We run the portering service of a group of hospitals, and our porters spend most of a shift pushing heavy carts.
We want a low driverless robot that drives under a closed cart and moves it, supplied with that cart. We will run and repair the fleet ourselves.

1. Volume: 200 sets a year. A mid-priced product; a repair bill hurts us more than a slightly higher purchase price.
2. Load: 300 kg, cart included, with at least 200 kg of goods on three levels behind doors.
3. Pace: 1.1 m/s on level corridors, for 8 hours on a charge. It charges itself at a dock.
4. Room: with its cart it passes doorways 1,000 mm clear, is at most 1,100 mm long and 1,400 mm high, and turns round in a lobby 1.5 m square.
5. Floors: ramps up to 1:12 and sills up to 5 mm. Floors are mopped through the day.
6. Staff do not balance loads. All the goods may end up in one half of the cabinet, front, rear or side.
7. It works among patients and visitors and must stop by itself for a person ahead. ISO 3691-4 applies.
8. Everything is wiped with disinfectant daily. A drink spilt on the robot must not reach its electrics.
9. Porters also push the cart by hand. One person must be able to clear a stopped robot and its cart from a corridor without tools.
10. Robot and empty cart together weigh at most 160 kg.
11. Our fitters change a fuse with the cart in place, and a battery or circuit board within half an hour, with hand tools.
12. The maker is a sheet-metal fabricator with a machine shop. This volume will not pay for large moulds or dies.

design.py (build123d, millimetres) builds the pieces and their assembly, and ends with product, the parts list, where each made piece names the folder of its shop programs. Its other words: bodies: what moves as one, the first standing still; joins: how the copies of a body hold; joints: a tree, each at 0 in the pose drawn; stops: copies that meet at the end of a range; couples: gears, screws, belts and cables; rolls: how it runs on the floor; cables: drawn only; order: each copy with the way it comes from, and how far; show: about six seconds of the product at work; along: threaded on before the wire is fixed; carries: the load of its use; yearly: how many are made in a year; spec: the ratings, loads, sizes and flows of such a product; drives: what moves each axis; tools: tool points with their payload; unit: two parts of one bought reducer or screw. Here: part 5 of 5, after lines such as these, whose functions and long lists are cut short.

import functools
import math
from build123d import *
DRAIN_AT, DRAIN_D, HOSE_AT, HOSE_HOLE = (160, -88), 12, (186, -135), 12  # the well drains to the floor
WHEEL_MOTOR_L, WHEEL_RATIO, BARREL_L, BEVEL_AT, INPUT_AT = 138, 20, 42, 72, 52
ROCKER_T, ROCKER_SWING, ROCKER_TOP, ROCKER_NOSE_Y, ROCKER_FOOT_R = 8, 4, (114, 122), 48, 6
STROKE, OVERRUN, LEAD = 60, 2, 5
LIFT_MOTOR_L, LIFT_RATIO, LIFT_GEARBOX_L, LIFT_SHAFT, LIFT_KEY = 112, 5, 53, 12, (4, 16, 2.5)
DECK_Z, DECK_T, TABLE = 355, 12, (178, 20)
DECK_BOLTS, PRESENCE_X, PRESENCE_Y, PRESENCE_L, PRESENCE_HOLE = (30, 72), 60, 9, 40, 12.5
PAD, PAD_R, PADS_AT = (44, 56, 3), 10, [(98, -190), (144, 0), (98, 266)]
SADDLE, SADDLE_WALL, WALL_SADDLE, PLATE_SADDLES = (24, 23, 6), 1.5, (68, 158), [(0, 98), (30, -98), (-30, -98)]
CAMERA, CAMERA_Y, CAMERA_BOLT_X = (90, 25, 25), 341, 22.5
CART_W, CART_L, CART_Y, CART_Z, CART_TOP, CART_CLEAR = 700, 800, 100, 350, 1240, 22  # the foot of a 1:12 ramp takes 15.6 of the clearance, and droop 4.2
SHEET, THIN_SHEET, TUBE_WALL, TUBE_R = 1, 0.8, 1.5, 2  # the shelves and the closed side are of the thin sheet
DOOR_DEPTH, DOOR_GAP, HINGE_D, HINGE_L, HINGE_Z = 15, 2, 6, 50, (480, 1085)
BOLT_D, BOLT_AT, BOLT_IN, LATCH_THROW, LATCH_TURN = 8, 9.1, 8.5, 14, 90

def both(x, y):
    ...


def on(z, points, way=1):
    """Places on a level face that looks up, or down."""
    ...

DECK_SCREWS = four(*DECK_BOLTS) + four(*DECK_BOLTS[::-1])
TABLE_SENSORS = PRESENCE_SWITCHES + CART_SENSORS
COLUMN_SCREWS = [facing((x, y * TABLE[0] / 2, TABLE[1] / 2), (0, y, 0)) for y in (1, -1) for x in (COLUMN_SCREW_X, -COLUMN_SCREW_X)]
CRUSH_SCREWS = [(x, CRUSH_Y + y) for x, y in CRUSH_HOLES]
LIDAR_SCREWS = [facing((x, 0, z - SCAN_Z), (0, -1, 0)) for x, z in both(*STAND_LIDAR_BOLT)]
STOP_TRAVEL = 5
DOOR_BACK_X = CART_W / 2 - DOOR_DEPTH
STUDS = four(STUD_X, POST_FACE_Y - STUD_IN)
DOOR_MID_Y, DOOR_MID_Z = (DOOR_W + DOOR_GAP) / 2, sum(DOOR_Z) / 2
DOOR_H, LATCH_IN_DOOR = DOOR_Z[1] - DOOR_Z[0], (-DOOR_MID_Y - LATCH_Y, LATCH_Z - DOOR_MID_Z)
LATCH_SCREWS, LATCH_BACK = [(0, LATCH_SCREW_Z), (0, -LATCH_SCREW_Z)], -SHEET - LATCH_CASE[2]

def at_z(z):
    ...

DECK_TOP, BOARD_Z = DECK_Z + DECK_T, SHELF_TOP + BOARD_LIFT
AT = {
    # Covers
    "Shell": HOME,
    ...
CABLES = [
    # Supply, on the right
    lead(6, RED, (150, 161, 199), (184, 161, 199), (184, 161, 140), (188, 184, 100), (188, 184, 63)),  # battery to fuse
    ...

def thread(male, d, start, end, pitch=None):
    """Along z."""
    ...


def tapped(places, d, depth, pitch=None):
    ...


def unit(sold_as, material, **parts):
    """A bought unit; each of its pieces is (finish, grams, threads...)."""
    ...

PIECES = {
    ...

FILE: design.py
    **unit("programmable safety controller 24 V 5 W, two channels, 32 inputs, two sine-cosine inputs for safe speed, 16 outputs, one relay", "PA6", Safety_controller=("yellow plastic", 300)),
    **unit("safety laser scanner 24 V 4 W, 270 degrees, 3 m protective range, 8 field sets chosen by inputs, Ethernet", "PC", Scanner=("black plastic", 300, *tapped(LIDAR_SCREWS, 4, 9))),
    **unit("solid-state safety lidar 12 V 3 W, 120 degrees, 1 m protective range, two isolated safe outputs, Ethernet", "PC", Rear_lidar=("black plastic", 200, *tapped(LIDAR_SCREWS, 4, 9))),
    **unit("depth camera 5 V 2 W, USB", "aluminium", Camera=("dark grey paint", 72, *tapped(on(0, both(CAMERA_BOLT_X, 0), -1), 3, 6))),
    **unit("ultrasonic sensor M18, 5 V 0.1 W", "PBT", Sonar=("black plastic", 18, thread(True, 18, -18, 0, 1))),
    **unit("inductive switch M12, flush, 24 V 0.3 W, 4 mm", "brass", Presence_switch=("nickel", 20, thread(True, 12, -PRESENCE_L, 1, 1))),
    **unit("photoelectric sensor M12, 24 V 0.4 W, background suppression set to 50 mm", "brass", Cart_sensor=("nickel", 20, thread(True, 12, -PRESENCE_L, 1, 1))),
    **unit("inductive safety switch 16 x 30 x 22, 24 V 0.4 W, 4 mm on all metals, two safe outputs", "PBT", Crush_switch=("yellow plastic", 20)),
    **unit("safety inclinometer 24 V 1 W, two axes, two channels, gyro-compensated, switches at 2% and 9%", "aluminium", Inclinometer=("yellow paint", 90)),
    **unit("inductive switch 18 x 30 x 12, 12 V 0.2 W, 4 mm", "PBT", Limit_switch=("orange plastic", 14)),
    **unit("safety contact edge 20 mm, 24 V, with 8k2 end resistor, clips on its rail", "rubber EPDM", Contact_edge=("#2a3036 rubber", 95)),
    **unit("LED light bar 220 x 6, 12 V 1.5 W, smoked, self-adhesive", "silicone", Light_strip=("#4a4f52 plastic", 5)),
    **unit("emergency stop button for a 22 mm hole, 30 mm mushroom, twist release, 3 NC", "PA6", Stop_body=("black plastic", 14, thread(True, 22, -13, -0.5, 1.5)), Stop_head=("#c8402c plastic", 9), Stop_contacts=("grey plastic", 38)),
    **unit("flat push button 22 mm, 24 V, 1 NO", "stainless steel", Start_button=("#dfe6e4 paint", 32, thread(True, 22, -16, 0, 1))),
    **unit("fan 40 x 10, 12 V 1 W", "PBT", Fan=("black plastic", 14)),
    **unit("loudspeaker 52 mm, 8 ohm 3 W", "steel", Speaker=("black paint", 85)),
    **unit("ring nut M22 x 1.5", "PA6", Stop_nut=("grey plastic", 3, thread(False, 22, 0, 6, 1.5))),
    **unit("ring nut M22 x 1.5, black", "PA6", Release_nut=("black plastic", 3, thread(False, 22, 0, 6, 1.5))),
    **unit("panel nut M12 x 1, nylon", "PA6", Drain_nut=("black plastic", 1, thread(False, DRAIN_D, 0, 4, 1))),
    **unit("panel nut M22 x 1.5", "brass", Isolator_nut=("nickel", 10, thread(False, 22, 0, 5, 1.5))),
    **unit("panel nut M22 x 1", "brass", Button_nut=("nickel", 4, thread(False, 22, 0, 3, 1))),
    **unit("panel nut M18 x 1", "PA6", Sonar_nut=("black plastic", 1, thread(False, 18, 0, 4, 1))),
    **unit("panel nut M12 x 1", "brass", Presence_nut=("nickel", 4, thread(False, 12, 0, 4, 1))),
    **unit("weld-on butt hinge 50 x 30, undrilled, stainless", "stainless steel 304", Fixed_hinge_leaf=("stainless steel", 15), Door_hinge_leaf=("stainless steel", 11)),
    **unit("two-point cabinet lock, rack and pinion, with detent and 8 mm rods", "stainless steel 304", Latch_plate=("stainless steel", 110, *tapped(on(-SHEET, LATCH_SCREWS), 4, 9)),
           Latch_pinion=("stainless steel", 13, *tapped([at_z(11.3)], 4, 10)), Latch_bolt=("stainless steel", 316), Lower_bolt=("stainless steel", 23)),
    **unit("T-handle 70 mm for an 8 mm square spindle", "PA6", Latch_handle=("black plastic", 14)),
}
for springy in ("Belt", "Cable tie", "Bore circlip", "Hub circlip", "Leg sleeve", "Marker sleeve"):
    PIECES[springy]["flexible"] = True
for washed in ("Skirt screw", "Tray screw", "Latch screw", "Handle screw", "Cap nut"):
    PIECES[washed].update(material="stainless steel 304", finish="stainless steel")
PIECES["Cap stud"].update(material="stainless steel 420", finish="stainless steel")  # harder than the sheet that it clinches in
PIECES["Table"]["threads"] = [
    *tapped(on(TABLE[1], TABLE_SENSORS), 12, TABLE[1], 1), *tapped(on(TABLE[1], DECK_SCREWS), 8, TABLE[1]), *tapped(COLUMN_SCREWS, 4, 10), *tapped(on(0, CRUSH_SCREWS, -1), 3, 10)]

# Bodies and joints

PLACE = {f"{name}-{k + 1}": place for name, places in AT.items() for k, place in enumerate(places)}
X, Y, Z = (1, 0, 0), (0, 1, 0), (0, 0, 1)
BACK, BELOW, LEFT = (0, -1, 0), (0, 0, -1), (-1, 0, 0)
SIDES, ENDS = ("right", "left"), ("front", "rear")


def copies(*names, part=0, of=1):
    """The copies of these pieces, or one of several equal sets of them."""
    return [f"{name}-{k + 1}" for name in names for k in range(len(AT[name])) if k * of // len(AT[name]) == part]


def half(part, *names):
    return copies(*names, part=part, of=2)


def quarter(part, *names):
    return copies(*names, part=part, of=4)


def spot(copy, z=0.0):
    """A point on the copy's own z axis."""
    return tuple(round(v, 3) for v in (PLACE[copy] * at_z(z)).position)


def heading(copy):
    return tuple(round(v, 5) + 0.0 for v in PLACE[copy].z_axis.direction)


def joint(name, kind, base, copy, **more):
    """Moves the body of its own name, about or along the copy's z axis."""
    return {"name": name, "type": kind, "on": base, "moves": name, "at": spot(copy), "axis": heading(copy), **more}


ROCKER = ("Rocker", "Pivot tube", "Pivot bush", "Castor pad", "Castor plate", "Castor screw",
          "Wheel carrier", "Hub bearing outer", "Bore circlip", "Wheel gearbox", "Wheel gearbox screw", "Wheel motor", "Wheel motor screw")
WHEEL = ("Hub", "Hub bearing inner", "Hub circlip", "Wheel gearbox output", "Hub cap", "Rim", "Tyre", "Wheel screw")
PULLEY_FIXING = ("Pulley key", "Pulley washer", "Pulley screw")
LIFT = ("Table", "Ball nut", "Nut screw", "Ram", "Ball washer", "Ball seat", "Ram screw", "Post", "Post screw", "Stop washer", "Stop screw", "Inner column", "Column screw",
        "Deck", "Deck screw", "Deck pad", "Cone", "Cone screw", "Presence switch", "Cart sensor", "Presence nut", "Crush switch", "Crush switch screw")
CABINET = ("Frame end", "Frame side", "Keep tube", "Floor bar", "Docking bar", "Leg", "Leg plug", "Leg gusset", "Side rail", "Cross rail", "Marker post", "Leg sleeve", "Marker sleeve",
           "Corner post", "Cart floor", "End panel", "Side panel", "Ledge", "Cap ledge", "Cart shelf", "Shelf rib", "Cart cap", "Cap stud", "Cap nut", "Fixed hinge leaf",
           "Door head", "Gusset", "Push bar", "Cart castor head")
CART_FORKS = copies("Brake castor fork", "Cart castor fork")
CASTOR_FORKS, CASTOR_WHEELS = copies("Front castor fork", "Castor fork"), copies("Front castor wheels", "Castor wheels")
CASTOR_BASES = ("chassis", "chassis", "right rocker", "left rocker")

BODIES = {
    "chassis": copies("Base plate"),
    **{f"{side} rocker": half(k, *ROCKER) for k, side in enumerate(SIDES)},
    **{f"{side} wheel": half(k, *WHEEL) for k, side in enumerate(SIDES)},
    **{f"{side} rotor": half(k, "Wheel motor shaft", "Wheel gearbox input") for k, side in enumerate(SIDES)},
    "lift": copies(*LIFT),
    "lift screw": copies("Ball screw", "Thrust bearing inner", "Lock nut", "Screw pulley") + half(0, *PULLEY_FIXING),
    "lift pulley": copies("Lift gearbox output", "Motor pulley") + half(1, *PULLEY_FIXING),
    "lift rotor": copies("Lift motor shaft", "Lift gearbox input"),
    **{f"castor swivel {k + 1}": [fork] for k, fork in enumerate(CASTOR_FORKS)},
    **{f"castor wheel {k + 1}": [wheels] for k, wheels in enumerate(CASTOR_WHEELS)},
    **{f"{end} stop": half(k, "Stop head") for k, end in enumerate(ENDS)},
    "isolator": copies("Isolator knob"),
    "brake release": copies("Release barrel"),
    "cart": copies(*CABINET),
    "near door": copies("Near door", "Latch plate", "Latch screw") + half(0, "Door hinge leaf"),
    "far door": copies("Far door", "Door stile") + half(1, "Door hinge leaf"),
    "latch": copies("Latch pinion", "Latch handle", "Handle screw"),
    "upper rod": copies("Latch bolt"),
    "lower rod": copies("Lower bolt"),
    **{f"cart swivel {k + 1}": [fork] for k, fork in enumerate(CART_FORKS)},
    **{f"cart wheel {k + 1}": quarter(k, "Cart castor wheel") for k in range(4)},
}

CART_LIFT_OFF = STROKE - CART_CLEAR
JOINTS = [
    *[joint(f"{side} rocker", "hinge", "chassis", f"Pivot tube-{k + 1}", axis=X, range=[-ROCKER_SWING, ROCKER_SWING]) for k, side in enumerate(SIDES)],
    *[joint(f"{side} wheel", "hinge", f"{side} rocker", f"Hub-{k + 1}") for k, side in enumerate(SIDES)],
    *[joint(f"{side} rotor", "hinge", f"{side} rocker", f"Wheel motor shaft-{k + 1}") for k, side in enumerate(SIDES)],
    joint("lift", "slide", "chassis", "Table-1", range=[-STROKE - OVERRUN, OVERRUN], after={"cart": CART_LIFT_OFF}),
    joint("lift screw", "hinge", "chassis", "Ball screw-1"),
    joint("lift pulley", "hinge", "chassis", "Motor pulley-1"),
    joint("lift rotor", "hinge", "chassis", "Lift motor shaft-1", axis=Z),
    *[joint(f"castor swivel {k + 1}", "hinge", CASTOR_BASES[k], fork) for k, fork in enumerate(CASTOR_FORKS)],
    *[joint(f"castor wheel {k + 1}", "hinge", f"castor swivel {k + 1}", wheels) for k, wheels in enumerate(CASTOR_WHEELS)],
    *[joint(f"{end} stop", "slide", "chassis", f"Stop head-{k + 1}", range=[-STOP_TRAVEL, 0]) for k, end in enumerate(ENDS)],
    joint("isolator", "hinge", "chassis", "Isolator knob-1", range=[0, 90]),
    joint("brake release", "hinge", "chassis", "Release barrel-1", range=[0, 90]),
    # The cart only rests on the pads, centred by the cones, and rolls off on its castors once the deck is down
    joint("cart", "slide", "lift", "Docking bar-1", range=[0, CART_Z], lifts_off=True, comes_out=True),
    joint("near door", "hinge", "cart", "Fixed hinge leaf-1", range=[0, 180], after={"latch": LATCH_TURN}, holds_by="hand"),
    joint("far door", "hinge", "cart", "Fixed hinge leaf-3", range=[0, 180], after={"latch": LATCH_TURN, "near door": 90}, holds_by="hand"),
    joint("latch", "hinge", "near door", "Latch pinion-1", range=[0, LATCH_TURN], holds_by=copies("Latch plate", "Latch pinion")),
    joint("upper rod", "slide", "near door", "Latch bolt-1", range=[-LATCH_THROW, 0]),
    joint("lower rod", "slide", "near door", "Lower bolt-1", range=[-LATCH_THROW, 0]),
    *[joint(f"cart swivel {k + 1}", "hinge", "cart", fork) for k, fork in enumerate(CART_FORKS)],
    *[joint(f"cart wheel {k}", "hinge", f"cart swivel {k}", f"Cart castor wheel-{k}") for k in range(1, 5)],
]


def joined(how, these, those):
    return [[a, b, how] for a in these for b in those]


def paired(how, these, those):
    return [[a, b, how] for a, b in zip(these, those, strict=True)]


JOINS = [
    # MIG welds of the chassis and the rockers
    *joined("weld", copies("Base plate"), copies("Front bridge", "Rear bridge", "Motor wall", "Right motor wall", "Cable wall", "Pivot lug")),
    *joined("weld", copies("Front bridge"), copies("Cable wall", "Cover lug")),
    *joined("weld", copies("Rear bridge"), copies("Motor wall", "Right motor wall")),
    *joined("weld", half(0, "Bumper bar"), half(0, "Cover lug")),
    *joined("weld", half(1, "Bumper bar"), copies("Rear bridge")),
    *[pair for k in range(2) for pair in joined("weld", half(k, "Rocker"), half(k, "Pivot tube", "Castor pad"))],
    *joined("glue", copies("Deck"), copies("Deck pad")),
    *joined("glue", copies("Shell"), copies("Nose trim", "Camera pane", "Lidar pane", "Light strip", "Stop cup")),
    *paired("glue", copies("Skirt"), copies("Skirt lug")),
    *joined("glue", copies("Base plate"), copies("Stop pad")),
    *paired("glue", copies("Outer column"), copies("Column wiper")),
    *paired("snap", copies("Contact edge"), copies("Bumper rail")),
    *paired("snap", copies("Wall grommet", "Bridge grommet"), copies("Cable wall", "Front bridge", "Front bridge", "Rear bridge")),
    *joined("snap", copies("Service bezel"), copies("Shell")),
    *paired("glue", copies("Wire saddle"), copies("Cable wall", "Right motor wall", "Motor wall", "Cable wall", "Right motor wall") + copies("Guide plate") * len(PLATE_SADDLES)),
    *[pair for k in range(2) for pair in joined("tie", half(k, "Cable tie"), half(k, "Cable trough"))],
    *paired("press", copies("Hub cap", "Fuse cap", "Lead bush"), copies("Hub", "Fuse block", "Bumper bar")),
    *paired("rests", copies("Table", "Ball seat", "Ball washer"), copies("Ball seat", "Ball washer", "Ram")),
    *paired("glue", copies("Battery strap"), copies("Battery pad")),
    *joined("press", half(1, "Skirt lug"), copies("Lug insert")),  # melted in with a hot tip
    *paired("overmould", copies("Tyre"), copies("Rim")),
    *[pair for k in range(2) for pair in joined("press", half(k, "Pivot tube"), half(k, "Pivot bush")) + joined("press", half(k, "Hub"), half(k, "Hub bearing inner"))],
    # TIG welds of the cart
    *joined("weld", copies("Frame side"), copies("Frame end", "Floor bar", "Docking bar")),
    *joined("weld", half(1, "Frame side"), copies("Keep tube", "Cart floor")),
    *joined("weld", copies("Cart floor"), copies("Corner post", "End panel", "Side panel")),
    *paired("weld", copies("Leg"), copies("Leg plug")),
    *paired("weld", copies("Leg"), copies("Leg gusset")),
    *paired("weld", copies("Leg", "Leg gusset"), [f"Frame side-{k}" for k in (1, 2, 2, 1) * 2]),
    *paired("weld", copies("Leg"), [f"Side rail-{k}" for k in (1, 2, 2, 1)]),
    *paired("weld", copies("Corner post"), [f"Frame side-{k}" for k in (1, 2, 2, 1)]),
    *joined("weld", half(1, "Leg"), copies("Cross rail")),
    *joined("weld", copies("Marker post"), half(1, "Side rail", "Frame side")),
    *[pair for k in range(2) for pair in joined("weld", half(k, "Corner post"), half(k, "End panel", "Ledge", "Cap ledge"))],
    *joined("weld", copies("Side panel"), ["Corner post-1", "Corner post-4"]),
    *joined("weld", copies("Door head"), ["Corner post-2", "Corner post-3"]),
    *joined("weld", copies("Far door"), copies("Door stile")),
    *joined("weld", copies("Gusset"), copies("Push bar") + half(0, "End panel")),
    *[pair for k, door in enumerate(copies("Near door", "Far door")) for pair in joined("weld", half(k, "End panel"), half(k, "Fixed hinge leaf")) + joined("weld", [door], half(k, "Door hinge leaf"))],
    *[pair for k, shelf in enumerate(copies("Cart shelf")) for pair in joined("rests", [shelf], copies("Ledge")[k::2])],
    *[pair for k in range(2) for pair in joined("weld", half(k, "Cart shelf"), half(k, "Shelf rib"))],
    *joined("press", copies("Cap stud"), copies("Cart cap")),
    *paired("glue", copies("Leg sleeve", "Marker sleeve"), copies("Leg", "Marker post")),
]

# Order of assembly


def put(names, way=None, travel=50):
    """One step for each way that these copies come from: along their own z, unless a way is given."""
    ways = {}
    for name in names:
        ways.setdefault(way or heading(name), []).append(name)
    return [{"put": these, "from": way, "travel": travel} for way, these in ways.items()]


def one_by_one(names, way=None, travel=50):
    return [step for name in names for step in put([name], way, travel)]


def built(name, first, steps, way=Z, travel=250):
    """A group that is built aside on its first copies, then brought in."""
    return [{"group": name, "steps": [{"put": first}, *steps]}, {"put": ["@" + name], "from": way, "travel": travel}]


def against(copy):
    return tuple(0.0 - v for v in heading(copy))


def sideways(copy):
    return tuple(round(v, 5) + 0.0 for v in PLACE[copy].x_axis.direction)


def wheel_drive(k):
    side, hub, motor = SIDES[k], f"Hub-{k + 1}", f"Wheel motor-{k + 1}"
    gear_motor = [
        *put(half(k, "Wheel motor", "Wheel motor shaft"), against(motor)),
        *put(half(k, "Wheel motor screw"), travel=WHEEL_MOTOR_L + 20),
    ]
    wheel_carrier = [
        *put(quarter(2 * k + 1, "Hub bearing outer", "Hub bearing inner"), against(hub)),
        *put(quarter(2 * k, "Hub bearing outer", "Hub bearing inner"), against(hub)),
        *one_by_one(half(k, "Bore circlip", "Hub", "Hub circlip")),
    ]
    return [
        *built(f"{side} drive", half(k, "Rocker"), [
            *put(half(k, "Pivot tube"), against(hub)),
            *put(half(k, "Castor pad"), BACK, 80),
            *put(half(k, "Pivot bush"), travel=20),
            *built(f"{side} hub", half(k, "Wheel carrier"), wheel_carrier, heading(hub), 50),
            *built(f"{side} gear motor", half(k, "Wheel gearbox", "Wheel gearbox input", "Wheel gearbox output"), gear_motor, against(hub), 50),
            *put(half(k, "Wheel gearbox screw")),
        ]),
        *put(half(k, "Pivot shim"), Y, 30),
        *put(half(k, "Pivot pin"), travel=70),
        *put(half(k, "Keeper screw")),
        *built(f"{side} road wheel", half(k, "Rim"), [{"put": half(k, "Tyre"), "in_place": "poured"}], heading(hub), 60),
        *put(half(k, "Wheel screw", "Hub cap")),
        *put(half(k, "Wheel housing"), travel=150),
        *put(half(k, "Castor plate", "Castor fork", "Castor wheels"), BELOW),
        *put(half(k, "Castor screw"), travel=15),
    ]


def guide_bracket(k, wing, fittings):
    return built(f"{SIDES[k]} bracket", copies(wing), [*fittings, *put(half(k, "Guide bracket"), (LEFT, X)[k]), *put(half(k, "Wing screw"))], travel=50)


def pulley_fixing(k, pulley):
    return [*put([f"Pulley key-{k + 1}"], sideways(pulley), 8), *put([pulley], BELOW), *one_by_one(half(k, "Pulley washer", "Pulley screw"))]


def sensor_set(k, stand, lidar, first=()):
    steps = [*put(half(k, "Camera")), *put(half(k, "Camera screw"), travel=12), *first, *put(copies(lidar), (Y, BACK)[k], 80), *put(half(k, "Lidar screw"))]
    return built(f"{ENDS[k]} sensors", copies(stand), steps)


def ribbed_shelf(k):
    steps = [{"put": half(k, "Cart shelf")}, *put(half(k, "Shelf rib"), BELOW)]
    return [{"group": f"shelf {k + 1}", "steps": steps}, {"put": [f"@shelf {k + 1}"], "path": [[0, 0, 5], [-CART_W, 0, 0]]}]


def hinges(*which):
    return [step for k in which for step in put(quarter(k, "Fixed hinge leaf", "Door hinge leaf"), LEFT)]


CHASSIS_STEPS = [
    {"put": copies("Base plate")},
    *put(copies("Front bridge", "Rear bridge")),
    *put(copies("Motor wall", "Right motor wall", "Cable wall", "Pivot lug"), travel=120),
    *put(copies("Cover lug"), travel=15),
    *put(copies("Bumper bar"), travel=15),
    *put(copies("Lead bush"), travel=8),
    *put(copies("Wall grommet", "Bridge grommet", "Stop pad", "Lug standoff"), travel=15),
    *[step for k in range(2) for step in put(half(k, "Front castor plate", "Front castor fork", "Front castor wheels"), BELOW)],
    *put(copies("Front castor screw"), travel=15),
    *put(copies("Wheel driver", "Lift driver", "Contactor", "Fuse holder", "Inclinometer", "Charge relay", "Precharge resistor"), travel=200),
    *put(copies("Floor screw"), travel=15),
]
# The lock nut is tightened on the bench, in the open, and then passes through the base's throat with its bearings
SPINDLE_STEPS = [
    *put(copies("Ram"), travel=60),
    *put(copies("Nut screw")),
    *built("capped bearing", half(1, "Thrust bearing outer", "Thrust bearing inner"), put(copies("Bearing cap")), BELOW, 70),
    *put(half(0, "Thrust bearing outer", "Thrust bearing inner"), BELOW),
    *put(copies("Lock nut"), BELOW),
]
LIFT_DRIVE_STEPS = built("lift drive", copies("Lift base"), [
    *built("screw and ram", copies("Ball screw", "Ball nut"), SPINDLE_STEPS, travel=70),
    *put(copies("Cable trough"), Y, 120),
    *put(copies("Cap screw")),
    *pulley_fixing(0, "Screw pulley-1"),
    *built("lift gear motor", copies("Lift gearbox", "Lift gearbox input", "Lift gearbox output"), [
        *put(copies("Lift motor", "Lift motor shaft"), Z), *put(copies("Lift motor screw"), travel=LIFT_MOTOR_L + 20), *pulley_fixing(1, "Motor pulley-1")], travel=60),
    {"put": copies("Belt"), "in_place": "wound"},  # endless: looped round the small pulley, then slipped onto the plain one
    *put(copies("Seat washer")),
    *put(copies("Seat screw")),
]) + [*put(copies("Lift base screw")), *put(copies("Hatch cover"), BELOW), *put(copies("Hatch screw"))]
GUIDE_STEPS = [
    *put(copies("Housing screw"), travel=15),
    *put(copies("Wire saddle")[: -len(PLATE_SADDLES)], travel=20),
    {"put": copies("Cable tie"), "in_place": "tied"},
    *guide_bracket(0, "Switch panel", [
        *put(copies("Isolator", "Isolator knob"), against("Isolator-1")), *put(copies("Release switch", "Release barrel")), *put(copies("Isolator nut", "Release nut"), travel=40),
        *put(copies("Fuse block"), against("Fuse block-1")), *put(copies("Fuse block screw")), *put(copies("Fuse cap"))]),
    *guide_bracket(1, "Safety shelf", [*put(copies("Safety controller")), *put(copies("Safety screw"))]),
    *put(copies("Bracket screw"), travel=25),
    *built("guides", copies("Guide plate"), [
        *put(copies("Post sleeve")),
        *put(copies("Sleeve screw")),
        *built("switches", copies("Switch bracket"), [*put(copies("Limit switch"), LEFT), *put(copies("Switch screw"))], BELOW, 30),
        *put(copies("Switch bracket screw") + copies("Wire saddle")[-len(PLATE_SADDLES) :]),
        *put(copies("Post"), travel=90),
        *put(copies("Stop washer"), travel=100),
        *put(copies("Stop screw"), travel=100),
    ]),
    *put(copies("Plate screw")),
    *one_by_one(copies("Ball washer", "Ball seat")),
    *built("table", copies("Table"), [
        *put(copies("Presence switch", "Cart sensor")), *put(copies("Presence nut")), *put(copies("Crush switch"), BELOW), *put(copies("Crush switch screw"))], travel=50),
    *put(copies("Post screw", "Ram screw")),
    *[step for k, end in enumerate(ENDS) for step in built(f"{end} column", half(k, "Outer column"), put(half(k, "Column wiper")), travel=160)],
    *put(copies("Column foot screw", "Tray standoff")),
    *put(copies("Inner column"), travel=100),
    *put(copies("Column screw")),
]
ELECTRIC_STEPS = [
    *put(copies("Speaker"), BELOW),
    *put(copies("Speaker screw")),
    *built("charger plug", copies("Charge block"), [*put(copies("Charge contact")), *put(copies("Contact washer")), *put(copies("Contact nut"))], BELOW, 80),
    *put(copies("Block screw")),
    *sensor_set(0, "Scanner stand", "Scanner", [*put(copies("Scan liner"), Y, 80), *put(copies("Liner screw"))]),
    *sensor_set(1, "Sensor stand", "Rear lidar"),
    *put(copies("Stand screw", "Scanner stand screw")),
    *put(copies("Cover beam"), travel=150),
    *put(copies("Beam screw", "Battery tray", "Rubber mount"), travel=150),
    *put(copies("Battery tray screw")),
    *put(copies("Battery"), travel=130),
    *built("strap", copies("Battery strap"), put(copies("Battery pad"), BELOW, 130), travel=130),
    *put(copies("Strap screw")),
    *built("controls", copies("Electronics tray"), [
        *put(copies("Board standoff", "Computer", "Fan")),
        *put(copies("Unit screw", "Fan screw", "Antenna", "Power board", "Motion board")),
        *put(copies("Board screw")),
    ]),
    *put(copies("Mount screw")),
]
COVER_STEPS = [
    *built("front skirt", half(0, "Skirt"), put(half(0, "Skirt lug"), BACK), Y, 400),
    *built("rear skirt", half(1, "Skirt"), [
        *built("rear lug", half(1, "Skirt lug"), put(copies("Lug insert"), travel=15), Y, 50), *put(copies("Sonar")), *put(copies("Sonar nut"))], BACK, 400),
    *put(copies("Lug screw", "Front lug screw", "Skirt screw"), travel=20),
    *built("hood", copies("Shell"), [
        *put(copies("Nose trim", "Light strip", "Stop cup", "Start button")),
        *[step for pane in copies("Camera pane", "Lidar pane") for step in put([pane], against(pane))],
        *[step for k in range(2) for step in put(half(k, "Stop body", "Stop head"))],
        *put(copies("Stop nut", "Button nut")),
        *[step for block in copies("Stop contacts") for step in put([block], against(block))],
    ], travel=280),
    *[step for k, way in enumerate((Y, BACK)) for step in put(half(k, "Bumper rail"), way, 160)],
    *put(copies("Rail screw")),
    *[step for k, way in enumerate((Y, BACK)) for step in put(half(k, "Contact edge"), way, 160)],
    *put(copies("Service bezel")),
    *built("tray", copies("Top tray"), [*put(copies("Drain")), *put(copies("Drain nut"))], travel=130),
    *put(copies("Tray washer")),
    *put(copies("Tray screw")),
    *built("deck", copies("Deck"), [*put(copies("Deck pad", "Cone")), *put(copies("Cone screw"))], travel=60),
    *put(copies("Deck screw")),
]
CART_STEPS = built("trolley", half(0, "Frame side"), [
    *put(half(0, "Frame end"), BACK),
    *put(half(1, "Frame end"), Y),
    *put(half(1, "Frame side"), LEFT),
    *put(copies("Keep tube", "Floor bar", "Docking bar")),
    *[step for k in range(4) for step in built(f"leg {k + 1}", quarter(k, "Leg"), put(quarter(k, "Leg plug"), BELOW), BELOW, 30)],
    *put(copies("Marker post", "Leg gusset"), BELOW),
    *put(copies("Side rail", "Cross rail"), BELOW, 60),
    *put(copies("Corner post"), Z),
    *put(copies("Cart floor"), travel=900),
    *[step for k, way in enumerate((Y, BACK)) for step in put(half(k, "Ledge"), way)],
    *put(half(0, "End panel"), BACK),
    *put(half(1, "End panel"), Y),
    *put(copies("Side panel")),
    *built("handle", copies("Push bar"), put(half(0, "Gusset"), X) + put(half(1, "Gusset"), LEFT), BACK, 30),
    *ribbed_shelf(0),
    *ribbed_shelf(1),
    *built("near leaf", copies("Near door"), [
        *hinges(0, 1), *put(copies("Latch plate", "Latch pinion"), X), *put(copies("Latch screw", "Latch handle")), *put(copies("Handle screw")),
        *put(copies("Latch bolt", "Lower bolt"), travel=DOOR_H)], travel=900),
    *put(copies("Door head"), travel=70),
    *put(copies("Cap ledge")),
    *built("lid", copies("Cart cap"), put(copies("Cap stud"), Z), travel=60),
    *[{"put": half(k, "Cap nut"), "path": [[0, 0, -100], [0, DOOR_MID_Y - STUDS[2 * k][1], 0], [-CART_W, 0, 0]]} for k in range(2)],
    {"group": "far leaf", "steps": [{"put": copies("Far door")}, *put(copies("Door stile"), X), *hinges(2, 3)]},
    # Its stile is hooked behind the near door, and its hinges are swung onto the cabinet
    {"put": ["@far leaf"], "turn": {"at": [-DOOR_BACK_X, CART_Y - DOOR_GAP / 2, DOOR_MID_Z], "axis": Z, "angle": 4}, "path": [[-0.8, 15, 0], [-60, 0, 0]]},
    {"put": copies("Leg sleeve", "Marker sleeve"), "in_place": "wound"},  # wrapped hot round their tubes
    *[step for k, fork in enumerate(CART_FORKS) for step in put([fork, *quarter(k, "Cart castor head", "Cart castor wheel")], BELOW)],
], travel=250)  # the robot drives under the finished cart and lifts it

# The wheels' 1.27 N m through 20:1 at 0.9; the lift's 0.64 N m through 10:1 at 0.88 and a 5 mm lead at 0.9
DRIVES = [
    *[{"joint": f"{side} wheel", "by": half(k, "Wheel motor", "Wheel motor shaft"), "rated": 23, "peak": 44, "speed": 900, "brake": True} for k, side in enumerate(SIDES)],
    {"joint": "lift", "by": copies("Lift motor", "Lift motor shaft"), "rated": 6300, "peak": 9500, "speed": 25, "brake": True},
]
PAYLOAD_KG = 300
GOODS_KG = {"Cart floor": 150, "Cart shelf": 100}  # on the floor, and on both shelves together

product = {
    "name": "Under-ride hospital cart robot with its stainless steel cart",
    "yearly": 200,
    "pieces": PIECES,
    "bodies": BODIES,
    "joins": JOINS,
    "joints": JOINTS,
    "stops": [
        *[{"joint": f"{side} rocker", "at": at, "between": [f"Rocker-{k + 1}", pad]} for k, side in enumerate(SIDES) for at, pad in zip((-ROCKER_SWING, ROCKER_SWING), half(k, "Stop pad"))],
        {"joint": "lift", "at": OVERRUN, "between": ["Stop washer-1", "Post sleeve-1"]},
        {"joint": "lift", "at": -STROKE - OVERRUN, "between": ["Table-1", "Post sleeve-1"]},
    ],
    "couples": [
        *[{"follows": f"{side} rotor", "drive": f"{side} wheel", "ratio": WHEEL_RATIO, "between": half(k, "Wheel gearbox input", "Wheel gearbox output"), "unit": True} for k, side in enumerate(SIDES)],
        {"follows": "lift screw", "drive": "lift", "ratio": -360 / LEAD, "between": copies("Ball screw", "Ball nut"), "unit": True},
        {"follows": "lift pulley", "drive": "lift screw", "between": copies("Motor pulley", "Screw pulley"), "belt": "Belt-1"},
        {"follows": "lift rotor", "drive": "lift pulley", "ratio": LIFT_RATIO, "between": copies("Lift gearbox input", "Lift gearbox output"), "unit": True},
        *[{"follows": rod, "drive": "latch", "ratio": -LATCH_THROW / LATCH_TURN, "between": copies(name, "Latch pinion"), "unit": True} for rod, name in (("upper rod", "Latch bolt"), ("lower rod", "Lower bolt"))],
    ],
    "rolls": {"along": Y, "wheels": [*[[f"{side} wheel", f"Tyre-{k + 1}"] for k, side in enumerate(SIDES)], *[[f"castor wheel {k + 1}", wheels] for k, wheels in enumerate(CASTOR_WHEELS)]]},
    "drives": DRIVES,
    "tools": [{"on": "Deck-1", "at": [0, 0, DECK_TOP + PAD[2]], "payload_kg": PAYLOAD_KG}],
    "carries": [{"on": copies(name), "newtons": 9.81 * kg} for name, kg in GOODS_KG.items()],
    "cables": CABLES,
    "order": [*CHASSIS_STEPS, *LIFT_DRIVE_STEPS, *wheel_drive(0), *wheel_drive(1), *GUIDE_STEPS, *ELECTRIC_STEPS, *COVER_STEPS, *CART_STEPS],
    "show": [
        {"move": {"roll": 600}, "seconds": 1.5},
        {"move": {"lift": -CART_CLEAR}, "seconds": 0.6},
        {"move": {"lift": -STROKE, "cart": CART_LIFT_OFF}, "seconds": 1.8},
        {"move": {"lift": -CART_CLEAR, "cart": 0}, "seconds": 1.8},
        {"move": {"lift": 0}, "seconds": 0.6},
        {"move": {"roll": 1200}, "seconds": 1.5},
    ],
    "spec": {"grams": 128000, "volts": 25.6, "run_hours": 8},
}
